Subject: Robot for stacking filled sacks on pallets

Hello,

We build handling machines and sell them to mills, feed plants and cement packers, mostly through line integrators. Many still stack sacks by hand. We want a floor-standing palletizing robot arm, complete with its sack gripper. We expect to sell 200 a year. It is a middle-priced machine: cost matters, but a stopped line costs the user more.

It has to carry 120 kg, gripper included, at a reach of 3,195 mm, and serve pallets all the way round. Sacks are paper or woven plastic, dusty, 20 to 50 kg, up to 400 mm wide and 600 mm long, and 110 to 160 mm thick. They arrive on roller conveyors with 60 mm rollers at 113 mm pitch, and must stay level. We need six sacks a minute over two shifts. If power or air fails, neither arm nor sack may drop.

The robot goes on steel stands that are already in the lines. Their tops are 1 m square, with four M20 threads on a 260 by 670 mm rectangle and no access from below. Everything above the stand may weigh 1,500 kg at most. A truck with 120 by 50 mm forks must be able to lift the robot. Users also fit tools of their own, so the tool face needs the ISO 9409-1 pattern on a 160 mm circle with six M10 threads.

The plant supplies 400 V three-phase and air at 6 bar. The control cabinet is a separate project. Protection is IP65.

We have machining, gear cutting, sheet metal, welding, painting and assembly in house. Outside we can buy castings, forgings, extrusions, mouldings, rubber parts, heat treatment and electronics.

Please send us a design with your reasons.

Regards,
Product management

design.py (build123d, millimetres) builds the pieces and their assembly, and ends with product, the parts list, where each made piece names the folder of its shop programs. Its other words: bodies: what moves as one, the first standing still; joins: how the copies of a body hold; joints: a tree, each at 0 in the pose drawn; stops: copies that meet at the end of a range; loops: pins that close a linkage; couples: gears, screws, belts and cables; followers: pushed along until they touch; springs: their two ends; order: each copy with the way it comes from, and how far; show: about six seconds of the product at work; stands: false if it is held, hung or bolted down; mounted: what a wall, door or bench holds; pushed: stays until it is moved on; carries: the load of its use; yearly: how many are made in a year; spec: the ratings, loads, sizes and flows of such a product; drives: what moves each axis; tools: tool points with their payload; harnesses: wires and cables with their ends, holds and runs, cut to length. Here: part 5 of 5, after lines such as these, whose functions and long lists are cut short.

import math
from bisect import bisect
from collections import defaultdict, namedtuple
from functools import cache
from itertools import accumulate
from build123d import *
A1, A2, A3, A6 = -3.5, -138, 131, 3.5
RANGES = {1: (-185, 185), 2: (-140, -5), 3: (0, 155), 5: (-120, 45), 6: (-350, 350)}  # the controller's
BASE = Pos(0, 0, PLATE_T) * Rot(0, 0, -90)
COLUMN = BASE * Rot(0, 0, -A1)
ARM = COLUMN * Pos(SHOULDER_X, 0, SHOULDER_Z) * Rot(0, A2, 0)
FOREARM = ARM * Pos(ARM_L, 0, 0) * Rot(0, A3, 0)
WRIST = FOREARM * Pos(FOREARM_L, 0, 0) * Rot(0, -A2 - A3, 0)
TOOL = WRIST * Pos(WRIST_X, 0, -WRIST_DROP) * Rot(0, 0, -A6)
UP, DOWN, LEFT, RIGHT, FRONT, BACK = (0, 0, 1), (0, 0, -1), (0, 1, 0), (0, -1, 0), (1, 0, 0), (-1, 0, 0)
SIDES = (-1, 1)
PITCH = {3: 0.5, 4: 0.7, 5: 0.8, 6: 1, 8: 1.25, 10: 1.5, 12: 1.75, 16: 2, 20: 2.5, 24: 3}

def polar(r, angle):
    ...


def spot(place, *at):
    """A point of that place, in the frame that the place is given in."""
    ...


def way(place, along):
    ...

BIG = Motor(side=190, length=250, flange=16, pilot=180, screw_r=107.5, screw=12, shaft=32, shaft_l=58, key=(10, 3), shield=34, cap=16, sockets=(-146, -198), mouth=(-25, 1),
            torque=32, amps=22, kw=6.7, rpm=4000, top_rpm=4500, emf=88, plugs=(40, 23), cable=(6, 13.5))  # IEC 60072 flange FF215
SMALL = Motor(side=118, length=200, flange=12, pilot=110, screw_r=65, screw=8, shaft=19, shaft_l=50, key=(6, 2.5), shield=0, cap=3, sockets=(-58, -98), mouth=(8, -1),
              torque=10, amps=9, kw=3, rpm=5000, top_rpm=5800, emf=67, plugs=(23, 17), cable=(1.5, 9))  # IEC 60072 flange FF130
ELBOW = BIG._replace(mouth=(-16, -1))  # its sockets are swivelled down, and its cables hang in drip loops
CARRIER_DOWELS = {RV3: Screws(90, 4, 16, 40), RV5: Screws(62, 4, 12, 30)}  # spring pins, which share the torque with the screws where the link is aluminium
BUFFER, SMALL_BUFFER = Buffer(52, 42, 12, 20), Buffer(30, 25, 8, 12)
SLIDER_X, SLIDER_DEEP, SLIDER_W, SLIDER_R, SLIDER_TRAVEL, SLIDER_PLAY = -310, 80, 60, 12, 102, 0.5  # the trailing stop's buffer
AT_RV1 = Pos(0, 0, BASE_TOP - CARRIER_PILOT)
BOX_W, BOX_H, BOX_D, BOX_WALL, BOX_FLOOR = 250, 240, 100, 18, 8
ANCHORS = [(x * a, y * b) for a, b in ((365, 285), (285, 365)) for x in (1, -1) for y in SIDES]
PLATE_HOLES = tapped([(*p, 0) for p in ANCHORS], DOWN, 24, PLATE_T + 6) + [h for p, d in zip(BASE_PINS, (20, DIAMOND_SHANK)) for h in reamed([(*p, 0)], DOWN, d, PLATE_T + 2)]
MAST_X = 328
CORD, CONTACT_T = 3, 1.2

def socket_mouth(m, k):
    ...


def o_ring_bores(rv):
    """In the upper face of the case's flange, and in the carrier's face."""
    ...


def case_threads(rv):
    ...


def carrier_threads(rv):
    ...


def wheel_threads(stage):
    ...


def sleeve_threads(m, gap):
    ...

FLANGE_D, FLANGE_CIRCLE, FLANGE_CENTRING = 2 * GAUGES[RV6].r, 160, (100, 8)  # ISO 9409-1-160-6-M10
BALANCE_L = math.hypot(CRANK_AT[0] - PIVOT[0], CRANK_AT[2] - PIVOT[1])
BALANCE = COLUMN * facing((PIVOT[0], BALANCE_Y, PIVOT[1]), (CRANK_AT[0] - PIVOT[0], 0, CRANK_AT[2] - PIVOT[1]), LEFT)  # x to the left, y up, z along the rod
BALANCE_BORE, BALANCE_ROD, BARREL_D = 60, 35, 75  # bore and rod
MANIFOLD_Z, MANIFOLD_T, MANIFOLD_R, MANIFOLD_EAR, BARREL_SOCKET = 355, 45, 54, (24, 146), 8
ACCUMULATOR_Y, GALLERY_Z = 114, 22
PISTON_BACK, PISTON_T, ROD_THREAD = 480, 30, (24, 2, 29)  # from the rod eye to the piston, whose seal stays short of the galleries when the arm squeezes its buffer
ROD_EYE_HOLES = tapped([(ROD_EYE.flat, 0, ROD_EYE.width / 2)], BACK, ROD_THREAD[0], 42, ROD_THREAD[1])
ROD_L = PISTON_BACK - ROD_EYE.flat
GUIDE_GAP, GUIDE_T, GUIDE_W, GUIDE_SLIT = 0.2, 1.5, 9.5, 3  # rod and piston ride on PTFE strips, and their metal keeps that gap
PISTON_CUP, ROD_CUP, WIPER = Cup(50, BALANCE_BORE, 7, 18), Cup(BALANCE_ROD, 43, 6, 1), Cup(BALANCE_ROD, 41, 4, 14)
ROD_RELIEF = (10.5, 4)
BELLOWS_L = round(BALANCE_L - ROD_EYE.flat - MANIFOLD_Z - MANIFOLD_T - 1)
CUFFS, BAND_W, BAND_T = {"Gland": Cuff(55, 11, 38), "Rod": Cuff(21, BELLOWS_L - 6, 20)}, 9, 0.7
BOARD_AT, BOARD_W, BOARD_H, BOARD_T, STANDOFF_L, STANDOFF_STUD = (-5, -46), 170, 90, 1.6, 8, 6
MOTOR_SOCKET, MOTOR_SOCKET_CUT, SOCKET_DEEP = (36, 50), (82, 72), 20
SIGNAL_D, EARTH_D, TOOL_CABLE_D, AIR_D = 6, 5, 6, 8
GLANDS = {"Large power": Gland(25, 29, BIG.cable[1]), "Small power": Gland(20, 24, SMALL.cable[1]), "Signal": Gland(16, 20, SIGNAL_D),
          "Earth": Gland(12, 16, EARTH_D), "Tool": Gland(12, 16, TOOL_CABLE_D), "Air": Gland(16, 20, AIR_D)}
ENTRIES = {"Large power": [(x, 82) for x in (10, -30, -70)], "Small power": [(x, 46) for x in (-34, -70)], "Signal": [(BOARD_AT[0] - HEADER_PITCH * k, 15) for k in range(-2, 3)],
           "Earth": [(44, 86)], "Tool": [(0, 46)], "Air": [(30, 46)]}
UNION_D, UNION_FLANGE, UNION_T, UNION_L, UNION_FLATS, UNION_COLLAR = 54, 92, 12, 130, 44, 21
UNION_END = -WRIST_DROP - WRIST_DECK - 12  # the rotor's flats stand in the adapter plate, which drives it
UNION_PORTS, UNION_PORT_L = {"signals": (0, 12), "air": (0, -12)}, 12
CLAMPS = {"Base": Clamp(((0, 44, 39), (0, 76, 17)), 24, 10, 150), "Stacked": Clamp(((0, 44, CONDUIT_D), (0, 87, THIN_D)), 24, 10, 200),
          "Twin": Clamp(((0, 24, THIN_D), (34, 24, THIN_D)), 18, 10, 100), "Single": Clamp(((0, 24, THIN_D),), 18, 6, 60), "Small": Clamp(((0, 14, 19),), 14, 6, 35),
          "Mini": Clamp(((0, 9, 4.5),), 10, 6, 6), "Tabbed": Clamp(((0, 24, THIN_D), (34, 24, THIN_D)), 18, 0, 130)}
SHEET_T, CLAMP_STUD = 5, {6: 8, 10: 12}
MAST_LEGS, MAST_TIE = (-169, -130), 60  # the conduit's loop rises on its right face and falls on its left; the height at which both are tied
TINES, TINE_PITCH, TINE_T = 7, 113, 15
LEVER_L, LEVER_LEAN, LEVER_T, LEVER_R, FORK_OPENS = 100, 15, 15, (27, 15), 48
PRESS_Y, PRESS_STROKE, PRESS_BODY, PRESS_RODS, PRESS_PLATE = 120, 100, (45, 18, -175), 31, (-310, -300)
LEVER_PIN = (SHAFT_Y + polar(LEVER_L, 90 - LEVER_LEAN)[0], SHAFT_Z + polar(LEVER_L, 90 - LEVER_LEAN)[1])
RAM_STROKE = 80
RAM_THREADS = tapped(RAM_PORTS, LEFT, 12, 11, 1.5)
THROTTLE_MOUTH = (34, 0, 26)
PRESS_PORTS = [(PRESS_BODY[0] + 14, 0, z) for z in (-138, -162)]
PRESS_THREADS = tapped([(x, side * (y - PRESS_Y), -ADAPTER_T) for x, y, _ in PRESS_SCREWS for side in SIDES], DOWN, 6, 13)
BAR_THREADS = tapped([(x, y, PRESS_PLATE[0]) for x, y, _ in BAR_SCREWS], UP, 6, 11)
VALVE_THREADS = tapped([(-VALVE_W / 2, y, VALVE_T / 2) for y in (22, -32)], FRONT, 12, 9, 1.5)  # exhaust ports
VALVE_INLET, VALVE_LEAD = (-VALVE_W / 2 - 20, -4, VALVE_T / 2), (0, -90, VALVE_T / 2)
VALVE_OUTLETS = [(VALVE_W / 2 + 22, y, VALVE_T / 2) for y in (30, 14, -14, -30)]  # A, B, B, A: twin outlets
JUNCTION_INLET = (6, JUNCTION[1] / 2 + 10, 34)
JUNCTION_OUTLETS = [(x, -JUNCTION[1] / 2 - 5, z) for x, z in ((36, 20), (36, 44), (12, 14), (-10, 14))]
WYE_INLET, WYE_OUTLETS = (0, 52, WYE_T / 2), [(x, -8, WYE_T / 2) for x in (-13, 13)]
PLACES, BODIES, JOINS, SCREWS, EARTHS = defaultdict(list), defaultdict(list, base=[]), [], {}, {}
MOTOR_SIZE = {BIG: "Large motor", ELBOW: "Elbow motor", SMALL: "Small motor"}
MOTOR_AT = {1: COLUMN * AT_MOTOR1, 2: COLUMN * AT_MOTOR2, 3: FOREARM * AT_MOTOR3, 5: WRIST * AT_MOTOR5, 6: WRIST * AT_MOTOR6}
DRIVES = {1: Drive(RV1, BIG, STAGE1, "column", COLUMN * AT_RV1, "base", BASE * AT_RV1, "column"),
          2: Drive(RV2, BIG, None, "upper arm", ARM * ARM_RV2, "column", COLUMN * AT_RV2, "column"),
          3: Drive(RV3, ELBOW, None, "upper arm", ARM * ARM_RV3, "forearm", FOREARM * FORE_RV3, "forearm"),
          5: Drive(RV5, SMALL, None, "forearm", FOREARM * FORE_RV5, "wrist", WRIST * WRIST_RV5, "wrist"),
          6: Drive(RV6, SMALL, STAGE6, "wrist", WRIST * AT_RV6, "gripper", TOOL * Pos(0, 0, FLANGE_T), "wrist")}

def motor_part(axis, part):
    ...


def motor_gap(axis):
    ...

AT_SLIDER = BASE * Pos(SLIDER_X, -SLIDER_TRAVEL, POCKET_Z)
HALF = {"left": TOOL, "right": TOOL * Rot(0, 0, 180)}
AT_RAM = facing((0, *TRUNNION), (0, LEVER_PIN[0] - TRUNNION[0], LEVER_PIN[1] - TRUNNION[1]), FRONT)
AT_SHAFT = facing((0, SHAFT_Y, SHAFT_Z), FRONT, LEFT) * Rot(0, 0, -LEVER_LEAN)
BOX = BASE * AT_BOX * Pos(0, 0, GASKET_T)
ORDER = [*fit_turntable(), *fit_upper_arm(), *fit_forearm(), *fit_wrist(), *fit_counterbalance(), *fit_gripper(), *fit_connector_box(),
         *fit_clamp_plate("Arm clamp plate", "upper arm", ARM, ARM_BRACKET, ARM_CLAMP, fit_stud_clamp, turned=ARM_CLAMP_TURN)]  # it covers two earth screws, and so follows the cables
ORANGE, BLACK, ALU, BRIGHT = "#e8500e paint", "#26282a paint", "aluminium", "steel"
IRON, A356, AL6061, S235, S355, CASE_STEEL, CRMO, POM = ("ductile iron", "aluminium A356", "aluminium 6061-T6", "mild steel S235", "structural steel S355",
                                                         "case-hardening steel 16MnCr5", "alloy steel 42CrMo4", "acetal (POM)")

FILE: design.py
# The A356 castings leave the foundry solution-treated and aged, in temper T6.
MADE = {"Floor plate": (S235, BLACK), "Base": (IRON, BLACK), "Column": (IRON, ORANGE), "Upper arm": (IRON, ORANGE), "Forearm": (A356, ORANGE), "Wrist housing": (A356, ORANGE),
        **{f"{piece} A{axis}": (material, BRIGHT) for axis in (1, 6) for piece, material in (("Wheel", CRMO), ("Pinion", CRMO), ("Guard tube", "steel C45"))},
        "Tool flange": (CRMO, "blackened steel"), "Stop dog": (IRON, ORANGE), "Stop slider": ("TPU", "white plastic"), "Stop lid": (S235, "zinc steel"),
        **{f"Balance {piece}": (S355, BLACK) for piece in ("barrel", "rear eye", "manifold", "rod eye")},
        "Balance gland": ("cast iron", BRIGHT), "Balance piston": ("cast iron", BRIGHT), "Balance rod": ("hardened shaft steel", BRIGHT),
        "Front pin": (CRMO, "blackened steel"), "Rear pin": (CRMO, "blackened steel"), "Pin cap": (S235, BLACK),
        "Connector box": (A356, BLACK), "Box gasket": ("rubber NBR", "black rubber"), "Connector panel": ("aluminium 5052-H32", BLACK), "Resolver board": ("FR4", "green"),
        **{piece: (S235, BLACK) for piece in ("Column bracket", "Elbow bracket", "Arm clamp plate", "Wrist clamp plate")}, "Conduit mast": (S355, BLACK),
        **{piece: (AL6061, ALU) for piece in ("Adapter plate", "Saddle plate", "Bearing block", "Trunnion block", "Swing arm left", "Swing arm right", "Tine rail", "Tine")},
        "Beam": ("aluminium 6063-T6", ALU), "Spacer bar": (POM, "#dfe4e8 plastic"), "Hold-down bar": (POM, "#d8cba0 plastic"), "Fork shaft": ("hardened shaft steel", BRIGHT),
        "Fork lever": ("aluminium 7075-T6", ALU), "Spacer sleeve": ("stainless steel 303", "stainless steel"), "Rear pin sleeve": ("steel C45", "blackened steel")}


def thread(d, start, end, pitch=None, male=True):
    return {"male": male, "d": d, "pitch": pitch or PITCH[d], "from": start, "to": end}


def stud(d, length, pitch=None):
    return [thread(d, (0, 0, 0), (0, 0, -length), pitch)]


def threads(holes):
    return [thread(h.tap, h.at, tuple(Vector(h.at) + Vector(h.along) * h.thread), h.pitch, False) for h in holes]


def bought(name, finish=None, grams=None, material=None, threads=None):
    return {key: value for key, value in dict(bought=name, finish=finish, grams=grams, material=material, threads=threads).items() if value}


# grams: case, carrier, main bearing, disc, crank, input gear
REDUCER_GRAMS = {1: (40000, 38000, 3500, 16000, 1100, 6200), 2: (24000, 38000, 2700, 16000, 2600, 1100), 3: (11000, 16000, 1500, 6000, 1000, 1500),
                 5: (6400, 7000, 700, 2800, 440, 420), 6: (14000, 6500, 750, 2800, 170, 2500)}
MOTOR_NAME = {m: f"AC servomotor 400 V {m.kw} kW at {m.rpm} rpm, {m.top_rpm} rpm at most, {m.torque} Nm and {m.amps} A at standstill, with 24 V brake, resolver and PT1000" for m in MOTOR_SIZE}
MOTOR_GRAMS = {**dict.fromkeys((BIG, ELBOW), (11000, 6000, 9000, 3000, 300, 300)), SMALL: (3200, 1800, 2600, 900, 120, 100)}  # housing, rotor, stator, brake, resolver, bearing


def reducer_pieces(axis):
    rv, m, stage, *_ = DRIVES[axis]
    unit, (case, carrier, bearing, disc, crank, gear) = f"{'hollow ' * bool(stage)}cycloidal reducer {rv.ratio}:1, flange {2 * rv.flange_r}, in oil", REDUCER_GRAMS[axis]
    seal = bought(unit, "black rubber", 80, "rubber FKM")
    parts = {"case": bought(unit, ORANGE, case, CRMO, threads(case_threads(rv))), "carrier": bought(unit, BRIGHT, carrier, CRMO, threads(carrier_threads(rv))), "seal": seal,
             "input gear": bought(unit, BRIGHT, gear, CASE_STEEL, threads(wheel_threads(stage) if stage else sleeve_threads(m, motor_gap(axis)))), "input seal": {**seal, "grams": 12},
             **{part: bought(unit, BRIGHT, grams, "bearing steel 100Cr6") for part, grams in (("main bearing", bearing), ("disc", disc), ("crank", crank), ("input bearing", 150))}}
    return {**{f"Reducer A{axis} {part}": piece for part, piece in parts.items() if f"Reducer A{axis} {part}" in PLACES},
            **{f"{face} O-ring A{axis}": bought(f"ORING {d}x{CORD}", material="rubber NBR") for face, d in zip(("Case", "Carrier"), o_ring_bores(rv))}}


def motor_pieces(m):
    looks = {"housing": "#222325 paint", "rotor": BRIGHT, "stator": "copper", "brake": "zinc steel", "resolver": "copper", "bearing": BRIGHT}
    return {f"{MOTOR_SIZE[m]} {part}": bought(MOTOR_NAME[m], finish, grams, ALU if part == "housing" else BRIGHT) for (part, finish), grams in zip(looks.items(), MOTOR_GRAMS[m])}


FORK_CYLINDER, GUIDED_CYLINDER = "air cylinder 63 x 80, 6 bar, with end lock for 2 kN when retracted, front trunnions, clevis and two reed switches", "guided air cylinder 25 x 100, 6 bar"
PIECES = {**{name: {"folder": name.lower().replace(" ", "_").replace("-", "_"), "material": material, "finish": finish} for name, (material, finish) in MADE.items()},
          **{name: piece for axis in DRIVES for name, piece in reducer_pieces(axis).items()}, **motor_pieces(BIG), **motor_pieces(ELBOW), **motor_pieces(SMALL),
          **{name: bought(f"ISO4762 M{size}x{length}", ORANGE if painted else "zinc steel") for name, (size, length, painted) in SCREWS.items()},
          **{name: bought(name.replace("Dowel", "ISO2338").replace("Washer", "ISO7089")) for name in PLACES if name.startswith(("Dowel", "Washer"))},
          **{f"Spring pin {s.size}x{s.length}": bought(f"slotted spring pin ISO 8752 {s.size} x {s.length}, heavy duty", "blackened steel", grams, "spring steel")
             for s, grams in zip(CARRIER_DOWELS.values(), (36, 16))},
          "Diamond pin": bought("diamond locating pin after DIN 6321 C, head 20, shank 12, hardened and ground", BRIGHT, 47, BRIGHT),
          "Anchor screw": bought("ISO4017 M24x55", "zinc steel"), "Anchor stud": bought("ROD M24x160", "blackened steel"), "Nut M24": bought("ISO4032 M24", "zinc steel"),
          "Contact washer": bought("toothed contact washer 6.4 x 14", "zinc steel", 1, "spring steel"), "Lock nut M10": bought("ISO4035 M10", "zinc steel"), "Clevis clip": bought("DIN6799 9"),
          "Clevis pin": bought("grooved clevis pin 12 x 34", "zinc steel", 34, BRIGHT), "Locking bush": bought("locking bush 25 x 34, 350 Nm, single cone", "blackened steel", 270, BRIGHT),
          "Set screw": bought("ISO4026 M6x6"), "Pin set screw": bought("ISO4026 M8x20"), "Bearing outer ring": bought("BEARING 6004"), "Bearing inner ring": bought("BEARING 6004"),
          "Shaft seal A1": bought("shaft seal 110 x 130 x 12", "black rubber", 90, "rubber FKM"), "Shaft seal A6": bought("shaft seal 65 x 85 x 10", "black rubber", 40, "rubber FKM"),
          **{piece: bought("screw plug M16 x 1.5 with sealing ring", finish, 22, BRIGHT, stud(16, 11, 1.5)) for piece, finish in (("Screw plug", "zinc steel"), ("Painted screw plug", ORANGE))},
          "Zeroing cartridge": bought("gauge cartridge M8 with cap", "zinc steel", 18, BRIGHT, stud(8, 8)),
          **{piece: bought(f"polyurethane stop buffer {b.d} x {b.high} with M{b.stud} stud", "white plastic", grams, "TPU", stud(b.stud, b.stud_l))
             for piece, b, grams in (("Buffer", BUFFER, 130), ("Small buffer", SMALL_BUFFER, 28))},
          **{f"{kind} conduit clamp": bought(f"conduit clamp {' and '.join(str(d) for *_, d in c.rings)} with {f'M{c.stud} stud' if c.stud else 'tab'}", "zinc steel", c.grams, BRIGHT,
                                             c.stud and stud(c.stud, CLAMP_STUD[c.stud])) for kind, c in CLAMPS.items()},
          **{piece: bought(f"polyurethane {kind} {cup.inside} x {cup.outside} x {cup.high}", "#2a5fb0 plastic", 4, "TPU")
             for piece, kind, cup in (("Piston seal", "U-ring seal 400 bar", PISTON_CUP), ("Rod seal", "U-ring seal 400 bar", ROD_CUP), ("Rod wiper", "wiper", WIPER))},
          **{f"{part} guide strip": {**bought(f"slit PTFE guide strip {GUIDE_W} x {GUIDE_T} for diameter {d}", "#6b5a48 plastic", 6, "PTFE"), "flexible": True}
             for part, d in (("Piston", BALANCE_BORE), ("Rod", BALANCE_ROD))},
          "Gland O-ring": bought("ORING 55x3", material="rubber NBR"), "Piston O-ring": bought("ORING 21x3", material="rubber NBR"),
          "Bellows": bought("conical rod bellows 104 to 35, stroke 250", "#3a3c3e rubber", 180, "rubber NBR"),
          **{f"{seat} cuff clamp": bought(f"worm-drive hose clamp DIN 3017, {BAND_W} wide, for {2 * cuff.r}", "blackened steel", cuff.grams, BRIGHT) for seat, cuff in CUFFS.items()},
          **{f"{seat} bush": bought(f"wrapped PTFE-lined bush {size}", "bronze", grams, BRIGHT)
             for seat, size, grams in (("Lever", "12 x 14 x 15", 4), ("Trunnion", "16 x 18 x 15", 6))},
          **{f"{end} bearing {part} ring": bought(name, BRIGHT, grams, "bearing steel 100Cr6") for part, grams in (("outer", 460), ("inner", 190))
             for end, name in (("Rear", "sealed spherical roller bearing 50 x 90 x 28, 108 kN static"), ("Front", "sealed double-row cylindrical roller bearing 40 x 68 x 38, 116 kN static"))},
          "Grease nipple": bought("grease nipple DIN 71412 A M6", "zinc steel", 3, BRIGHT, stud(6, 5)),
          **{f"Rotary union {part}": bought("rotary union for air, 10 bar, with slip ring, 8 ways 2 A, M12 sockets, IP65", ALU, grams, ALU) for part, grams in (("stator", 800), ("rotor", 500))},
          "Accumulator": bought("hydraulic diaphragm accumulator 0.95 litre 250 bar, with sealing ring", "#1c1c1e paint", 4300, BRIGHT, stud(16, 12, 1.5)),
          "Rupture disc": bought("rupture disc 250 bar in a screw plug M16 x 1.5, with sealing ring", "zinc steel", 20, BRIGHT, stud(16, 11, 1.5)),
          "Pressure gauge": bought("pressure gauge 63, 0 to 250 bar, with sealing ring", "stainless steel", 220, "stainless steel 304", stud(12, 12, 1.5)),
          "Filling valve": bought("filling valve 400 bar with cap and sealing ring", "#d8c020 plastic", 70, BRIGHT, stud(12, 12, 1.5)),
          "Breather": bought("breather filter with cap", "#d8c020 plastic", 50, "brass C360", stud(8, 7, 1)),
          **{f"Slot nut M{size}": bought(f"slot nut 8 M{size}", "zinc steel", 10, BRIGHT, [thread(size, (0, 0, -1), (0, 0, -7.8), male=False)]) for size in (4, 6)},
          "End cap": bought("profile end cap 30 x 60", "black plastic", 8, "PA6"), "Shim ring": bought("spacer ring 20 x 26 x 3", BRIGHT, 5, BRIGHT),
          "Locking assembly": bought("locking assembly 20 x 47, 270 Nm, double cone", "blackened steel", 240, BRIGHT),
          "Fork cylinder": bought(FORK_CYLINDER, "stainless steel", 1650, ALU, threads(RAM_THREADS)), "Fork ram": bought(FORK_CYLINDER, "chrome", 750, BRIGHT),
          "Guided cylinder": bought(GUIDED_CYLINDER, ALU, 1200, ALU, threads(PRESS_THREADS)), "Guided slide": bought(GUIDED_CYLINDER, "chrome", 620, BRIGHT, threads(BAR_THREADS)),
          "Flow control": bought("one-way flow control valve for hose 8", "#70767a plastic", 70, "brass C360", stud(12, 8, 1.5)),
          "Valve": bought("5/2 double solenoid valve 24 V 2 W, detented, with push-in fittings and a non-return valve in its inlet", "#c9cbc8 paint", 380, ALU, threads(VALVE_THREADS)),
          "Silencer": bought("sintered silencer", "brass", 18, "brass C360", stud(12, 6, 1.5)),
          "Junction box": bought("junction box 100 x 70 x 60 IP65 with terminals and glands", "#cfd0cc plastic", 220, "PC"),
          "Y fitting": bought("push-in Y fitting 8 to 2 x 10", "#dcdedc plastic", 25, "PBT-GF30"),
          "Motor socket": bought("heavy-duty modular panel socket size 32 B, 690 V: 10 poles 70 A, 6 poles 40 A, 12 poles 10 A, earth module", "#9a9da0 paint", 620, ALU),
          **{piece: bought(name, "nickel", 60, "brass C360", stud(20, SOCKET_DEEP - 4, 1.5))
             for piece, name in (("Data socket", "M23 panel socket 12 poles"), ("Tool socket", "M12 feed-through socket 8 poles"), ("Air inlet", "push-in bulkhead union 8"))},
          **{f"{kind} gland": bought(f"{'EMC ' * (kind not in ('Earth', 'Tool', 'Air'))}cable gland M{g.thread} x 1.5 IP68 for {g.cable}", "nickel", 2 * g.thread, "brass C360", stud(g.thread, BOX_FLOOR - 1, 1.5))
             for kind, g in GLANDS.items()},
          "Standoff": bought("hexagon standoff M3 x 8, male and female", "brass", 2, "brass C360", [*stud(3, STANDOFF_STUD), thread(3, (0, 0, STANDOFF_L), (0, 0, 1.5), male=False)])}
PIECES["Balance rod"]["threads"] = [thread(ROD_THREAD[0], (0, 0, z + side * ROD_RELIEF[1]), (0, 0, z + side * ROD_THREAD[2]), ROD_THREAD[1]) for z, side in ((0, -1), (ROD_L, 1))]
PIECES["Balance piston"]["threads"] = [thread(ROD_THREAD[0], (0, 0, 0), (0, 0, PISTON_T - ROD_RELIEF[1]), ROD_THREAD[1], False)]
PIECES["Balance rod eye"]["threads"] = threads(ROD_EYE_HOLES)
PIECES["Floor plate"]["threads"] = threads(PLATE_HOLES[:len(ANCHORS)])


# ---------------------------------------------------------------- joints and drives
def joint(name, kind, on, moves, place, axis, **more):
    return {"name": name, "type": kind, "on": on, "moves": moves, "at": spot(place, 0, 0, 0), "axis": way(place, axis), **more}


EFFICIENCY, OVERLOAD = 0.8, 2.5  # of the gearing; a motor's peak over the torque that it holds without end
# At full speed motors 1, 2, 3, 5 and 6 turn at 3858, 4025, 3733, 5063 and 4517 rpm, against 354 V of their own at most; as on any servo axis, the torque falls toward that speed.
AXES = {1: ("base", "column", COLUMN * AT_RV1, DOWN, A1, 124),
        2: ("column", "upper arm", ARM, LEFT, A2, 115),
        3: ("upper arm", "forearm", FOREARM, LEFT, A3, 112),
        5: ("forearm", "wrist", WRIST, LEFT, -A2 - A3, 217),
        6: ("wrist", "gripper", TOOL, DOWN, A6, 242)}
JOINTS, COUPLES, MOTORS = [], [], []
for axis, (on, moves, place, about, pose, speed) in AXES.items():
    drive, name, rotor = DRIVES[axis], f"axis {axis}", f"rotor {axis}"
    stage, gear = drive.stage, f"centre gear {axis}" if drive.stage else rotor
    ratio = drive.reducer.ratio - (drive.motor_on == drive.carrier_on)  # one less where the motor sits on the carrier's link
    rated = round(drive.motor.torque * ratio * (stage.wheel / stage.pinion if stage else 1) * EFFICIENCY)
    JOINTS += [joint(name, "hinge", on, moves, place, about, range=[end - pose for end in RANGES[axis]]), joint(rotor, "hinge", drive.motor_on, rotor, MOTOR_AT[axis], UP if stage else DOWN)]
    COUPLES.append({"follows": gear, "drive": name, "ratio": ratio * (1 if moves == drive.carrier_on else -1),
                    "between": [f"Reducer A{axis} input gear-1", f"Reducer A{axis} {'case' if axis == 2 else 'crank'}-1"], "unit": True})
    if stage:
        JOINTS.append(joint(gear, "hinge", drive.motor_on, gear, place, about))
        COUPLES.append({"follows": rotor, "drive": gear, "ratio": -stage.wheel / stage.pinion, "between": [f"Pinion A{axis}-1", f"Wheel A{axis}-1"]})
    MOTORS.append({"joint": name, "by": [motor_part(axis, "stator"), motor_part(axis, "rotor")], "rated": rated, "peak": round(OVERLOAD * rated), "speed": speed, "brake": True})

JOINTS += [joint("balance swing", "hinge", "column", "balance cylinder", BALANCE, FRONT, range=[-30, 3]),
           joint("balance stroke", "slide", "balance cylinder", "balance rod", BALANCE, UP, range=[-65, 180]),
           joint("trailing stop", "slide", "base", "stop slider", AT_SLIDER, LEFT, range=[0, 2 * SLIDER_TRAVEL])]
LOOPS = [{"between": ["balance rod", "upper arm"], "at": spot(BALANCE, 0, 0, BALANCE_L), "axis": way(BALANCE, FRONT)}]
STOPS = [{"joint": "trailing stop", "at": at, "between": ["Stop slider-1", "Base-1"]} for at in (0, 2 * SLIDER_TRAVEL)]
for k, (hand, half) in enumerate(HALF.items(), 1):
    ram, slide = [f"Fork cylinder-{k}", f"Fork ram-{k}"], [f"Guided cylinder-{k}", f"Guided slide-{k}"]
    JOINTS += [joint(f"{hand} fork", "hinge", "gripper", f"{hand} fork", half * AT_SHAFT, UP, range=[0, FORK_OPENS]),
               joint(f"{hand} trunnion", "hinge", "gripper", f"{hand} cylinder", half * AT_RAM, FRONT, range=[-3, 8]),
               joint(f"{hand} ram", "slide", f"{hand} cylinder", f"{hand} ram", half * AT_RAM, UP, range=[0, RAM_STROKE]),
               joint(f"{hand} hold-down", "slide", "gripper", f"{hand} hold-down", half * Pos(0, PRESS_Y, PRESS_BODY[2]), UP, range=[0, PRESS_STROKE])]
    LOOPS.append({"between": [f"{hand} ram", f"{hand} fork"], "at": spot(half, 0, *LEVER_PIN), "axis": way(half, FRONT)})
    for name, pair, stroke, pulls, pushes in ((f"{hand} ram", ram, RAM_STROKE, 1680, 1870), (f"{hand} hold-down", slide, PRESS_STROKE, 245, 295)):  # at 6 bar
        STOPS += [{"joint": name, "at": at, "between": pair} for at in (0, stroke)]
        MOTORS.append({"joint": name, "by": pair, "rated": pulls, "peak": pushes, "speed": 250})


def reach(turn, shoulder, elbow, flange):
    """A pose of the arm with the flange level."""
    return {"axis 1": turn, "axis 2": shoulder, "axis 3": elbow, "axis 5": -shoulder - elbow, "axis 6": flange}


def both(name, value):
    return {f"{hand} {name}": value for hand in HALF}


SHOW = [{"move": {**reach(-45, 65, -25, 45), **both("ram", RAM_STROKE), **both("hold-down", PRESS_STROKE)}, "seconds": 1.3},
        {"move": reach(-45, 75, -22, 45), "seconds": 0.5}, {"move": both("ram", 0), "seconds": 0.5}, {"move": both("hold-down", 30), "seconds": 0.4},
        {"move": reach(-45, 58, -32, 45), "seconds": 0.6}, {"move": reach(60, 72, -38, -60), "seconds": 1.3}, {"move": reach(60, 90, -34, -60), "seconds": 0.6},
        {"move": both("ram", RAM_STROKE), "seconds": 0.5}, {"move": reach(60, 68, -40, -60), "seconds": 0.5},
        {"move": {**reach(0, 0, 0, 0), **both("ram", 0), **both("hold-down", 0)}, "seconds": 1.2}]

# ---------------------------------------------------------------- harnesses
# Rails, all from the controller's cabinet, which fuses them, and whose two-channel stop circuit cuts the amplifiers and drops the brakes:
#   400 V, 22 A (55 A for seconds) for each of motors 1 to 3, 9 A (22.5 A) for motors 5 and 6: one amplifier each -> motor socket (70 and 40 A poles) -> power cable -> M40 or M23 plug
#   24 V, 1 A a brake: brake outputs -> motor socket -> two more cores of the same cable
#   24 V, 0.3 A: data socket -> resolver board (5 V, 3.3 V), which reads the five resolvers and winding temperatures through J1 to J5, a twisted pair for each signal, and answers on RS-422
#   24 V, 0.5 A: tool socket -> tool cable -> rotary union -> junction box -> four valve coils and the forks' reed switches
#   air, 6 bar: air inlet -> hose -> rotary union -> Y fitting -> fork valve and hold-down valve -> cylinders; detents, non-return valves and the fork cylinders' end locks keep the forks shut if supplies fail
#   earth, 6 mm2: motor socket -> connector box -> base, and box -> upper arm -> forearm -> wrist, one lug a screw; the column by the earth cores of its two motors
#   screens: all round in the box's EMC glands and in the motors' plugs
RESOLVER_NETS = lambda axis: ("EXC_P", "EXC_N", *[f"{wave}{axis}_{side}" for wave in ("SIN", "COS") for side in "PN"], f"TEMP{axis}", "GND")
DATA_NETS = ("+24V", "GND", "TX_P", "TX_N", "RX_P", "RX_N", "GND")
TOOL_NETS = ("0V", "24V", "OPEN", "CLOSE", "PRESS", "LIFT", "IS_OPEN", "IS_SHUT")
COLOURS = ("white", "brown", "green", "yellow", "grey", "pink", "blue", "red")
CONDUIT, THIN_CONDUIT, SLIM_CONDUIT = (f"conduit {bore_d}" for bore_d in (36, 23, 20))
BOX_RUNS = {1: (115, 210, 225), 2: (160, 205, 215), 3: (210, 205, 210), 5: (165, 195, 205), 6: (210, 210, 210)}  # power cores in the box; power and resolver cable from box to base clamp


def place_of(copy):
    piece, _, number = copy.rpartition("-")
    return PLACES[piece][int(number) - 1]


def end(copy, by, at, out, row=None, **more):
    """An end on a copy, in that piece's coordinates."""
    place = place_of(copy)
    return {"on": copy, "by": by, "at": spot(place, *at), "out": way(place, out), **({"row": way(place, row)} if row else {}), **more}


def clamped(kind, number, ring=0):
    copy, clamp = f"{kind} conduit clamp-{number}", CLAMPS[kind]
    return {"by": copy, "at": spot(place_of(copy), 0, *clamp.rings[ring][:2]), "along": way(place_of(copy), FRONT)}


def gland(kind, k=0):
    copy = f"{kind} gland-{k + 1}"
    return {"by": copy, "at": spot(place_of(copy), 0, 0, 8), "along": way(place_of(copy), UP)}


def stripped(kind, k):
    """Where a cable's jacket ends, just inside its gland."""
    return {"by": "strip", "at": spot(BOX, *ENTRIES[kind][k], BOX_FLOOR + 12), "along": way(BOX, UP)}


def lug(name, frame, out):
    return {**end(EARTHS[name], "ring M6", (0, 0, CONTACT_T), UP, UP), "out": way(frame, out)}


def union_port(part, port, by):
    z, out = (UNION_T + UNION_PORT_L, UP) if part == "stator" else (UNION_END - UNION_PORT_L, DOWN)
    return end(f"Rotary union {part}-1", by, (*UNION_PORTS[port], z), out)


def breakout(frame, at, along, **more):
    return {"at": spot(frame, *at), "along": way(frame, along), **more}


def led(frame, *points):
    return [spot(frame, *p) for p in points]


def run(cover, *via):
    return {"via": via, "cover": cover}


def cores(nets, amps, colours=COLOURS):
    return [[net, str(pin), str(pin), colour, amps] for pin, (net, colour) in enumerate(zip(nets, colours), 1)]


def hose(start, finish, d, colour):
    return {"kind": f"{colour} PU hose {d}x{d - 2.5}", "d": d, "from": start, "to": finish}


def arm_holds(ring):
    """The clamps from the base to the wrist: the motors' harness lies in ring 0, the tool's in ring 1."""
    return {name: clamped(kind, k, ring) for kind, names in (("Base", ["base"]), ("Stacked", ["column", "bracket", "elbow", "arm"]), ("Tabbed", ["fore1", "wrist"]), ("Twin", ["fore2"]))
            for k, name in enumerate(names, 1)}


def base_coil(wider, higher):
    """The cables make one loose turn about axis 1 before they rise through it: the turn opens and closes like a clock spring, and spares them most of the twist."""
    turn = ((-122, 135, 72), (-72, 200, 50), (-34, 228, 45), (0, 225, 45), (37, 210, 45), (76, 180, 52), (120, 135, 85), (155, 62, 165))
    return led(BASE, *[(*polar(r + wider, angle), z + higher) for angle, r, z in turn])

def motor_harness():
    ends, holds, runs, cables, wires = {}, {}, [], [], []
    poles = lambda x, y, **more: end("Motor socket-1", "screw", (x, y, -SOCKET_DEEP), DOWN, FRONT, **more)
    for k, (axis, drive) in enumerate(DRIVES.items()):
        m, housing, (size, d) = drive.motor, motor_part(axis, "housing"), drive.motor.cable
        kind, n = ("Small power", k - 3) if m is SMALL else ("Large power", k)
        ends |= {f"x{axis}": poles(-22, 15 * n + 11, pitch=5, amps=40, mm2=6) if m is SMALL else poles(17, 15 * n - 4, pitch=7, amps=70, mm2=16),
                 f"j{axis}": {"board": "Resolver board-1", "ref": f"J{k + 1}", "keyed": "each reaches only its own header", "fitted_in_place": True},
                 f"p{axis}": stripped(kind, n), f"s{axis}": stripped("Signal", k),
                 f"m{axis}": end(housing, f"M{m.plugs[0]} 6", socket_mouth(m, 0), (0, m.mouth[1], 0), keyed="power insert"),
                 f"r{axis}": end(housing, f"M{m.plugs[1]} 12", socket_mouth(m, 1), (0, m.mouth[1], 0), keyed="signal insert")}
        holds |= {f"gp{axis}": gland(kind, n), f"gs{axis}": gland("Signal", k)}
        bared, power_l, signal_l = BOX_RUNS[axis]
        runs += [run("ties", f"x{axis}", bared, f"p{axis}"), [f"p{axis}", 28, f"gp{axis}", power_l, "base"], [f"j{axis}", 50, f"s{axis}", 28, f"gs{axis}", signal_l, "base"]]
        power = [(f"{net}{axis}" if net != "PE" else net, *core) for net, *core in (("U", "brown", size, m.amps), ("V", "black", size, m.amps), ("PE", "green-yellow", size, 0),
                                                                                   ("BRAKE_P", "red", 0.5, 1), ("BRAKE_N", "white", 0.5, 1), ("W", "grey", size, m.amps))]
        signals = cores(RESOLVER_NETS(axis), 0.05)
        cables += [{"kind": f"4x{size}+2x0.5 screened ETFE torsion robot cable", "d": d, "from": f"p{axis}", "to": f"m{axis}",
                    "cores": [[net, str(pin), str(pin), f"{colour} {mm2} mm2", amps] for pin, (net, colour, mm2, amps) in enumerate(power, 1)]},
                   {"kind": "4x2x0.25 twisted screened torsion robot cable", "d": SIGNAL_D, "from": f"s{axis}", "to": f"r{axis}", "cores": signals}]
        wires += [[net, f"x{axis}.{pin}", f"p{axis}.{pin}", f"{mm2} mm2 {colour} ETFE", amps] for pin, (net, colour, mm2, amps) in enumerate(power, 1)]
        wires += [[net, f"j{axis}.{pin}", f"s{axis}.{pin}", f"0.25 mm2 {colour} flex", amps] for net, pin, _, colour, amps in signals]
    ends |= {"xpe": poles(-22, -6, amps=70, mm2=16), "box_in": lug("box_in", BOX, (-0.9, 0.4, 0)), "box_out": lug("box_out", BOX, BACK), "arm_in": lug("arm_in", ARM, (0.75, 0, -0.65)),
             "arm_out": lug("arm_out", ARM, (0.65, 0, 0.75)), "forearm_in": lug("forearm_in", FOREARM, UP), "forearm_out": lug("forearm_out", FOREARM, (0.8, 0, 0.6)), "wrist_in": lug("wrist_in", WRIST, (-0.3, -0.95, 0))}
    holds |= {**arm_holds(0), "tail": clamped("Single", 1), "gpe": gland("Earth"),
              "y1": breakout(COLUMN, (-320, 230, 600), (0.9, 0.4, 0)), "y2": breakout(COLUMN, (150, 138, 765), (0.8, 0.55, 0.2)),
              "y3": breakout(FOREARM, (122, 100, -20), (-0.05, -0.1, -1)), "y5": breakout(WRIST, (165, 160, 40), (-0.6, 0.6, 0.5))}
    runs += [["xpe", 82, "box_in"], ["box_out", 59, "gpe", 232, *led(BASE, (-325, 84, 72), (-262, 48, 90)), "base"],
             ["arm_in", 300, *led(ARM, (128, -186, -66), (190, -205, -62), (236, -230, -20)), "arm"], ["arm_out", 340, *led(ARM, (105, -185, 56), (170, -205, 68), (236, -230, 36)), "arm"],
             run("sleeve", "base", 1540, *base_coil(0, 0), *led(BASE, (0, -10, 270), (15, -10, 400)), *led(COLUMN, (-60, -10, 495)), "column"),
             run(THIN_CONDUIT, "column", 435, *led(COLUMN, (-300, 0, 512), (-385, 72, 548), (-382, 175, 585)), "y1"), ["y1", 141, "m1"], ["y1", 170, "r1"],
             run(THIN_CONDUIT, "column", 700, *led(COLUMN, (-360, -12, 486), (-435, -18, 538), (-440, -30, 622), (-372, -42, 680), (-270, -46, 666)), "tail"),
             run(THIN_CONDUIT, "tail", 371, *led(COLUMN, (-40, -25, 660), (60, 60, 720)), "y2"), ["y2", 149, "m2"], ["y2", 190, "r2"],
             run(CONDUIT, "column", 720, *led(COLUMN, (-340, -60, 470), (-400, -170, 455), (-350, -290, 450), (-230, -345, 448)), "bracket"),
             run(CONDUIT, "bracket", 715, *led(COLUMN, (11, -356, 446), (110, -375, 462), (200, -370, 505), (262, -335, 572), (290, -285, 650), (280, -248, 720)), "arm"),
             run(CONDUIT, "arm", 1828, *led(ARM, (400, -236, -10), (800, -240, 50), (1150, -298, 50)),
                 *led(FOREARM, (0, -338, -88), (-70, -378, -30), (-125, -392, 45), (-140, -365, 135), (-95, -300, 205), (-10, -225, 230)), "elbow"),
             run(THIN_CONDUIT, "elbow", 490, *led(FOREARM, (160, -95, 226), (185, 0, 205), (160, 88, 130)), "y3"),
             run(SLIM_CONDUIT, "y3", 352, *led(FOREARM, (122, 78, -125), (124, 86, -182), (125, 120, -208), (125, 162, -204), (125, 192, -170)), "m3"),
             run(SLIM_CONDUIT, "y3", 322, *led(FOREARM, (112, 122, -105), (92, 165, -160), (100, 226, -140)), "r3"),
             ["elbow", 262, *led(FOREARM, (170, -118, 222), (208, -116, 190), (205, -120, 140)), "forearm_in"], ["forearm_out", 209, *led(FOREARM, (270, -120, 100)), "fore1"],
             run(THIN_CONDUIT, "elbow", 348, *led(FOREARM, (180, -122, 218), (260, -128, 165)), "fore1"), run(THIN_CONDUIT, "fore1", 555, *led(FOREARM, (750, -130, 106)), "fore2"),
             run(THIN_CONDUIT, "fore2", 500, *led(FOREARM, (1080, -150, 30)), *led(WRIST, (30, -188, -68)), "wrist"),
             ["wrist", 215, *led(WRIST, (265, -160, -74), (305, -110, -58)), "m6"], ["wrist", 235, *led(WRIST, (262, -145, -60), (298, -95, -24)), "r6"],
             ["wrist", 135, "wrist_in"],
             run("braid", "wrist", 435, *led(WRIST, (248, -130, -76), (232, -50, -50), (205, 50, -12)), "y5"), ["y5", 126, "m5"], ["y5", 150, "r5"]]
    wires += [earth_wire(*pair.split()) for pair in ("xpe box_in", "box_out arm_in", "arm_out forearm_in", "forearm_out wrist_in")]
    return {"name": "Motors", "after": "Screw M6x90-1", "ends": ends, "holds": holds, "runs": runs, "cables": cables, "wires": wires}


def earth_wire(a, b):
    return ["PE", f"{a}.1", f"{b}.1", "6 mm2 green-yellow flex", 0]


def base_strap():
    return {"name": "Base earth", "after": "Screw M6x90-1", "ends": {"box_wall": lug("box_wall", BOX, RIGHT), "tower": lug("tower", BASE, BACK)},
            "runs": [["box_wall", 120, "tower"]], "wires": [earth_wire("box_wall", "tower")]}


def data_harness():
    return {"name": "Data", "after": "Data socket-1",
            "ends": {"socket": end("Data socket-1", "lead", (0, 0, 4 - SOCKET_DEEP), DOWN, FRONT, pitch=2), "board": {"board": "Resolver board-1", "ref": "J6"}},
            "runs": [run("twisted", "socket", 105, "board")],
            "wires": [[net, f"socket.{pin}", f"board.{pin}", f"AWG24 {colour}", amps] for net, pin, _, colour, amps in cores(DATA_NETS, 0.3)]}


def tool_cable(start, finish):
    return {"kind": "8x0.25 torsion robot cable", "d": TOOL_CABLE_D, "from": start, "to": finish, "cores": cores(TOOL_NETS, 0.5)}


def tool_harness():
    """It ends on the rotary union's stator, and so takes none of axis 6's turns."""
    ends = {"socket": end("Tool socket-1", "M12 8", (0, 0, 4 - SOCKET_DEEP), DOWN, fitted_in_place=True), "inlet": end("Air inlet-1", "fitting", (0, 0, 4 - SOCKET_DEEP), DOWN),
            "signals": union_port("stator", "signals", "M12 8"), "air": union_port("stator", "air", "fitting")}
    crown = [spot(Pos(358, -144, 228) * Rot(90, 0, 80), *polar(52, angle), 0) for angle in range(180, -31, -30)]  # the loop over the mast
    tied = lambda leg, *lean: {"tie": "Conduit mast-1", "at": spot(WRIST, MAST_X, MAST_LEGS[leg], MAST_TIE), "along": way(WRIST, (*lean, 1))}
    holds = {**arm_holds(1), "gt": gland("Tool"), "ga": gland("Air"), "rise": tied(0, 0.19, 0.05), "fall": tied(1, 0.19, 0.02),
             "y": breakout(WRIST, (296, -92, -6), (-0.55, 0.78, -0.25))}
    runs = [["socket", 150, "gt", 210, "base"], ["inlet", 175, "ga", 220, "base"],
            run("sleeve", "base", 1410, *base_coil(-36, -10), *led(BASE, (15, 22, 270), (22, 22, 420)), *led(COLUMN, (-50, 0, 535)), "column"),
            run(THIN_CONDUIT, "column", 715, *led(COLUMN, (-345, -45, 520), (-400, -165, 500), (-350, -290, 493), (-230, -345, 494)), "bracket"),
            run(THIN_CONDUIT, "bracket", 665, *led(COLUMN, (11, -365, 492), (120, -385, 490), (210, -375, 525), (275, -340, 595), (295, -310, 660), (280, -290, 722)), "arm"),
            run(THIN_CONDUIT, "arm", 1910, *led(ARM, (400, -285, -25), (800, -250, 0), (1150, -270, 10)),
                *led(FOREARM, (20, -325, -15), (-70, -335, 35), (-160, -335, 85), (-180, -320, 175), (-115, -290, 252), (-15, -225, 276)), "elbow"),
            run(THIN_CONDUIT, "elbow", 354, *led(FOREARM, (180, -118, 268), (265, -126, 205)), "fore1"), run(THIN_CONDUIT, "fore1", 562, *led(FOREARM, (755, -130, 139)), "fore2"),
            run(THIN_CONDUIT, "fore2", 493, *led(FOREARM, (1090, -152, 64)), *led(WRIST, (35, -190, -33)), "wrist"),
            run(SLIM_CONDUIT, "wrist", 221, *led(WRIST, (285, -174, -24)), "rise", 515, *led(WRIST, *crown), "fall", 92, "y"), ["y", 135, "signals"], ["y", 130, "air"]]
    return {"name": "Tool supply", "after": "Screw M6x90-1", "ends": ends, "holds": holds, "runs": runs, "cables": [tool_cable("socket", "signals"), hose("inlet", "air", AIR_D, "black")]}


def gripper_supply():
    """It plugs into the union's rotor under the adapter plate, and comes off with the gripper."""
    ends = {"signals": union_port("rotor", "signals", "M12 8"), "air": union_port("rotor", "air", "fitting"),
            "box": end("Junction box-1", "mould", JUNCTION_INLET, LEFT), "wye": end("Y fitting-1", "fitting", WYE_INLET, LEFT)}
    holds = {"pair": breakout(TOOL, (45, -22, -112), (0.75, -0.65, 0)), "beam": clamped("Single", 2), "y": breakout(TOOL, (172, -172, 58), (-0.1, 0.9, -0.4))}
    runs = [["signals", 84, "pair"], ["air", 106, "pair"], run(THIN_CONDUIT, "pair", 142, "beam"),
            run("spiral", "beam", 345, *led(TOOL, (95, -230, -60), (128, -288, 5), (162, -245, 64)), "y"), ["y", 140, "box"], ["y", 109, "wye"]]
    return {"name": "Gripper supply", "ends": ends, "holds": holds, "runs": runs, "cables": [tool_cable("signals", "box"), hose("air", "wye", AIR_D, "black")]}


def link(name, start, finish, via, cable, **holds):
    return {"name": name, "ends": {"a": start, "b": finish}, "holds": holds, "runs": [["a", *via, "b"]], "cables": [{**cable, "from": "a", "to": "b"}]}


def gripper_hoses():
    """Valve 1 works the hold-downs and valve 2 the forks; the upper two outlets of each go to the left."""
    outlet = lambda valve, k: end(f"Valve-{valve}", "fitting", VALVE_OUTLETS[k], FRONT)
    port = lambda cylinder, k: end(f"Guided cylinder-{cylinder}", "fitting", PRESS_PORTS[k], FRONT)
    throttle = lambda k: end(f"Flow control-{k}", "fitting", THROTTLE_MOUTH, FRONT)
    clear = lambda *pairs: [hose(*pair.split(), 8, "clear") for pair in pairs]
    supply = [link(f"Supply of valve {k + 1}", end("Y fitting-1", "fitting", WYE_OUTLETS[1 - k], RIGHT), end(f"Valve-{k + 1}", "fitting", VALVE_INLET, BACK), [length], hose("a", "b", 10, "red"))
              for k, length in enumerate((104, 116))]
    left_press = [link(f"Left hold-down air {k + 1}", outlet(1, 1 - k), port(1, k), [length, *led(TOOL, *points)], *clear("a b"))
                  for k, (length, *points) in enumerate(((188, (162, 145, -92), (148, 148, -130), (105, 124, -138)), (242, (168, 155, -80), (165, 162, -135), (115, 130, -162))))]
    left_fork = {"name": "Left fork air", "ends": {"a": outlet(2, 0), "b": outlet(2, 1), "rod": throttle(1), "cap": throttle(2)},
                 "holds": {"y": breakout(TOOL, (130, 180, -38), (-0.95, 0.3, -0.1)), "saddle": clamped("Small", 2)},
                 "runs": [["a", 104, "y"], ["b", 110, "y"], run("ties", "y", 196, *led(TOOL, (92, 200, -74), (87, 236, -128)), "saddle"), ["saddle", 110, "rod"], ["saddle", 245, "cap"]],
                 "cables": clear("a rod", "b cap")}
    right = {"name": "Right air", "holds": {"beam": clamped("Small", 1), "saddle": clamped("Small", 3)},
             "ends": {"a": outlet(2, 3), "b": outlet(2, 2), "c": outlet(1, 2), "d": outlet(1, 3), "rod": throttle(3), "cap": throttle(4), "down": port(2, 0), "up": port(2, 1)},
             "runs": [["a", 220, *led(TOOL, (190, 142, -145), (172, 118, -178), (140, 70, -155)), "beam"], ["b", 266, *led(TOOL, (192, 155, -140), (172, 125, -190), (136, 70, -162)), "beam"],
                      ["c", 220, *led(TOOL, (155, 142, -135), (132, 115, -175), (122, 65, -150)), "beam"], ["d", 198, *led(TOOL, (158, 136, -145), (142, 108, -175), (130, 62, -148)), "beam"],
                      ["beam", 180, *led(TOOL, (122, -75, -138)), "down"], ["beam", 185, *led(TOOL, (124, -75, -156)), "up"],
                      run("ties", "beam", 324, *led(TOOL, (126, -110, -138), (92, -215, -139)), "saddle"), ["saddle", 110, "rod"], ["saddle", 245, "cap"]],
             "cables": clear("a rod", "b cap", "c down", "d up")}
    return [*supply, *left_press, left_fork, right]


def gripper_leads():
    outlet = lambda k: end("Junction box-1", "mould", JUNCTION_OUTLETS[k], RIGHT)
    lead = lambda *nets: {"kind": f"{len(nets)}x0.25 cable", "d": 4.5, "cores": cores(nets, 0.1, ("brown", "blue", "black", "white"))}
    coils, switches = lambda k: end(f"Valve-{k}", "mould", VALVE_LEAD, RIGHT), lambda k: end(f"Fork cylinder-{k}", "mould", (0, 41, -60), UP)
    left, right = lead("24V", "LEFT_OPEN", "LEFT_SHUT"), lead("LEFT_OPEN", "IS_OPEN", "LEFT_SHUT", "IS_SHUT")  # in series: both forks must have arrived
    return [link("Hold-down coils", outlet(0), coils(1), [202, *led(TOOL, (163, -62, -185), (160, 0, -203), (160, 45, -203))], lead("PRESS", "0V", "LIFT")),
            link("Fork coils", outlet(1), coils(2), [202, *led(TOOL, (188, -62, -185), (192, 0, -203), (194, 45, -203))], lead("OPEN", "0V", "CLOSE")),
            link("Left switches", outlet(2), switches(1), [244, *led(TOOL, (138, -95, -172), (102, -50, -126)), "clamp", 382, *led(TOOL, (100, 160, -95), (50, 270, -35), (8, 340, -26))], left, clamp=clamped("Mini", 1)),
            link("Right switches", outlet(3), switches(2), [192, *led(TOOL, (135, -138, -168), (100, -155, -130), (100, -185, -104)), "clamp", 240, *led(TOOL, (80, -275, -70), (15, -335, -26))], right, clamp=clamped("Mini", 2))]


HARNESSES = [motor_harness(), base_strap(), data_harness(), tool_harness(), gripper_supply(), *gripper_hoses(), *gripper_leads()]

product = {"name": "Five-axis palletizing robot with sack gripper", "yearly": 200, "pieces": PIECES, "bodies": BODIES, "joins": JOINS, "joints": JOINTS, "stops": STOPS,
           "loops": LOOPS, "couples": COUPLES, "followers": [{"joint": "trailing stop", "between": ["Stop slider-1", "Stop dog-1"], "pushed": True}],
           "springs": [{"copy": "Bellows-1", "from": ["balance cylinder", spot(place_of("Bellows-1"), 0, 0, 0)],  # it only stretches with the rod, and carries nothing
                        "to": ["balance rod", spot(place_of("Bellows-1"), 0, 0, BELLOWS_L)]}],
           "drives": MOTORS, "tools": [{"on": "Tool flange-1", "at": spot(TOOL, 0, 0, 0), "payload_kg": 120}],
           "harnesses": HARNESSES, "order": ORDER, "show": SHOW, "stands": False, "mounted": ["Floor plate-1"],
           "carries": [{"on": [f"Tine-{k + 1}" for k in range(2 * TINES)], "newtons": 630}],  # the payload less the gripper
           "spec": {"grams": 1450000,  # parts 1423 kg as drawn; 25 for cables, hoses and oil is an estimate
                    "ip": 65, "volts": 400, "mates": [["Tool flange-1", f"PCD {FLANGE_CIRCLE}"]], "loads": [{"in": "Balance barrel-1", "bar": 250}],
                    "flows": [{"of": "oil", "bar": 180, "in": spot(BALANCE, 0, 24, MANIFOLD_Z), "out": spot(BALANCE, 0, side * ACCUMULATOR_Y, MANIFOLD_Z), "bore": 6} for side in SIDES]}}
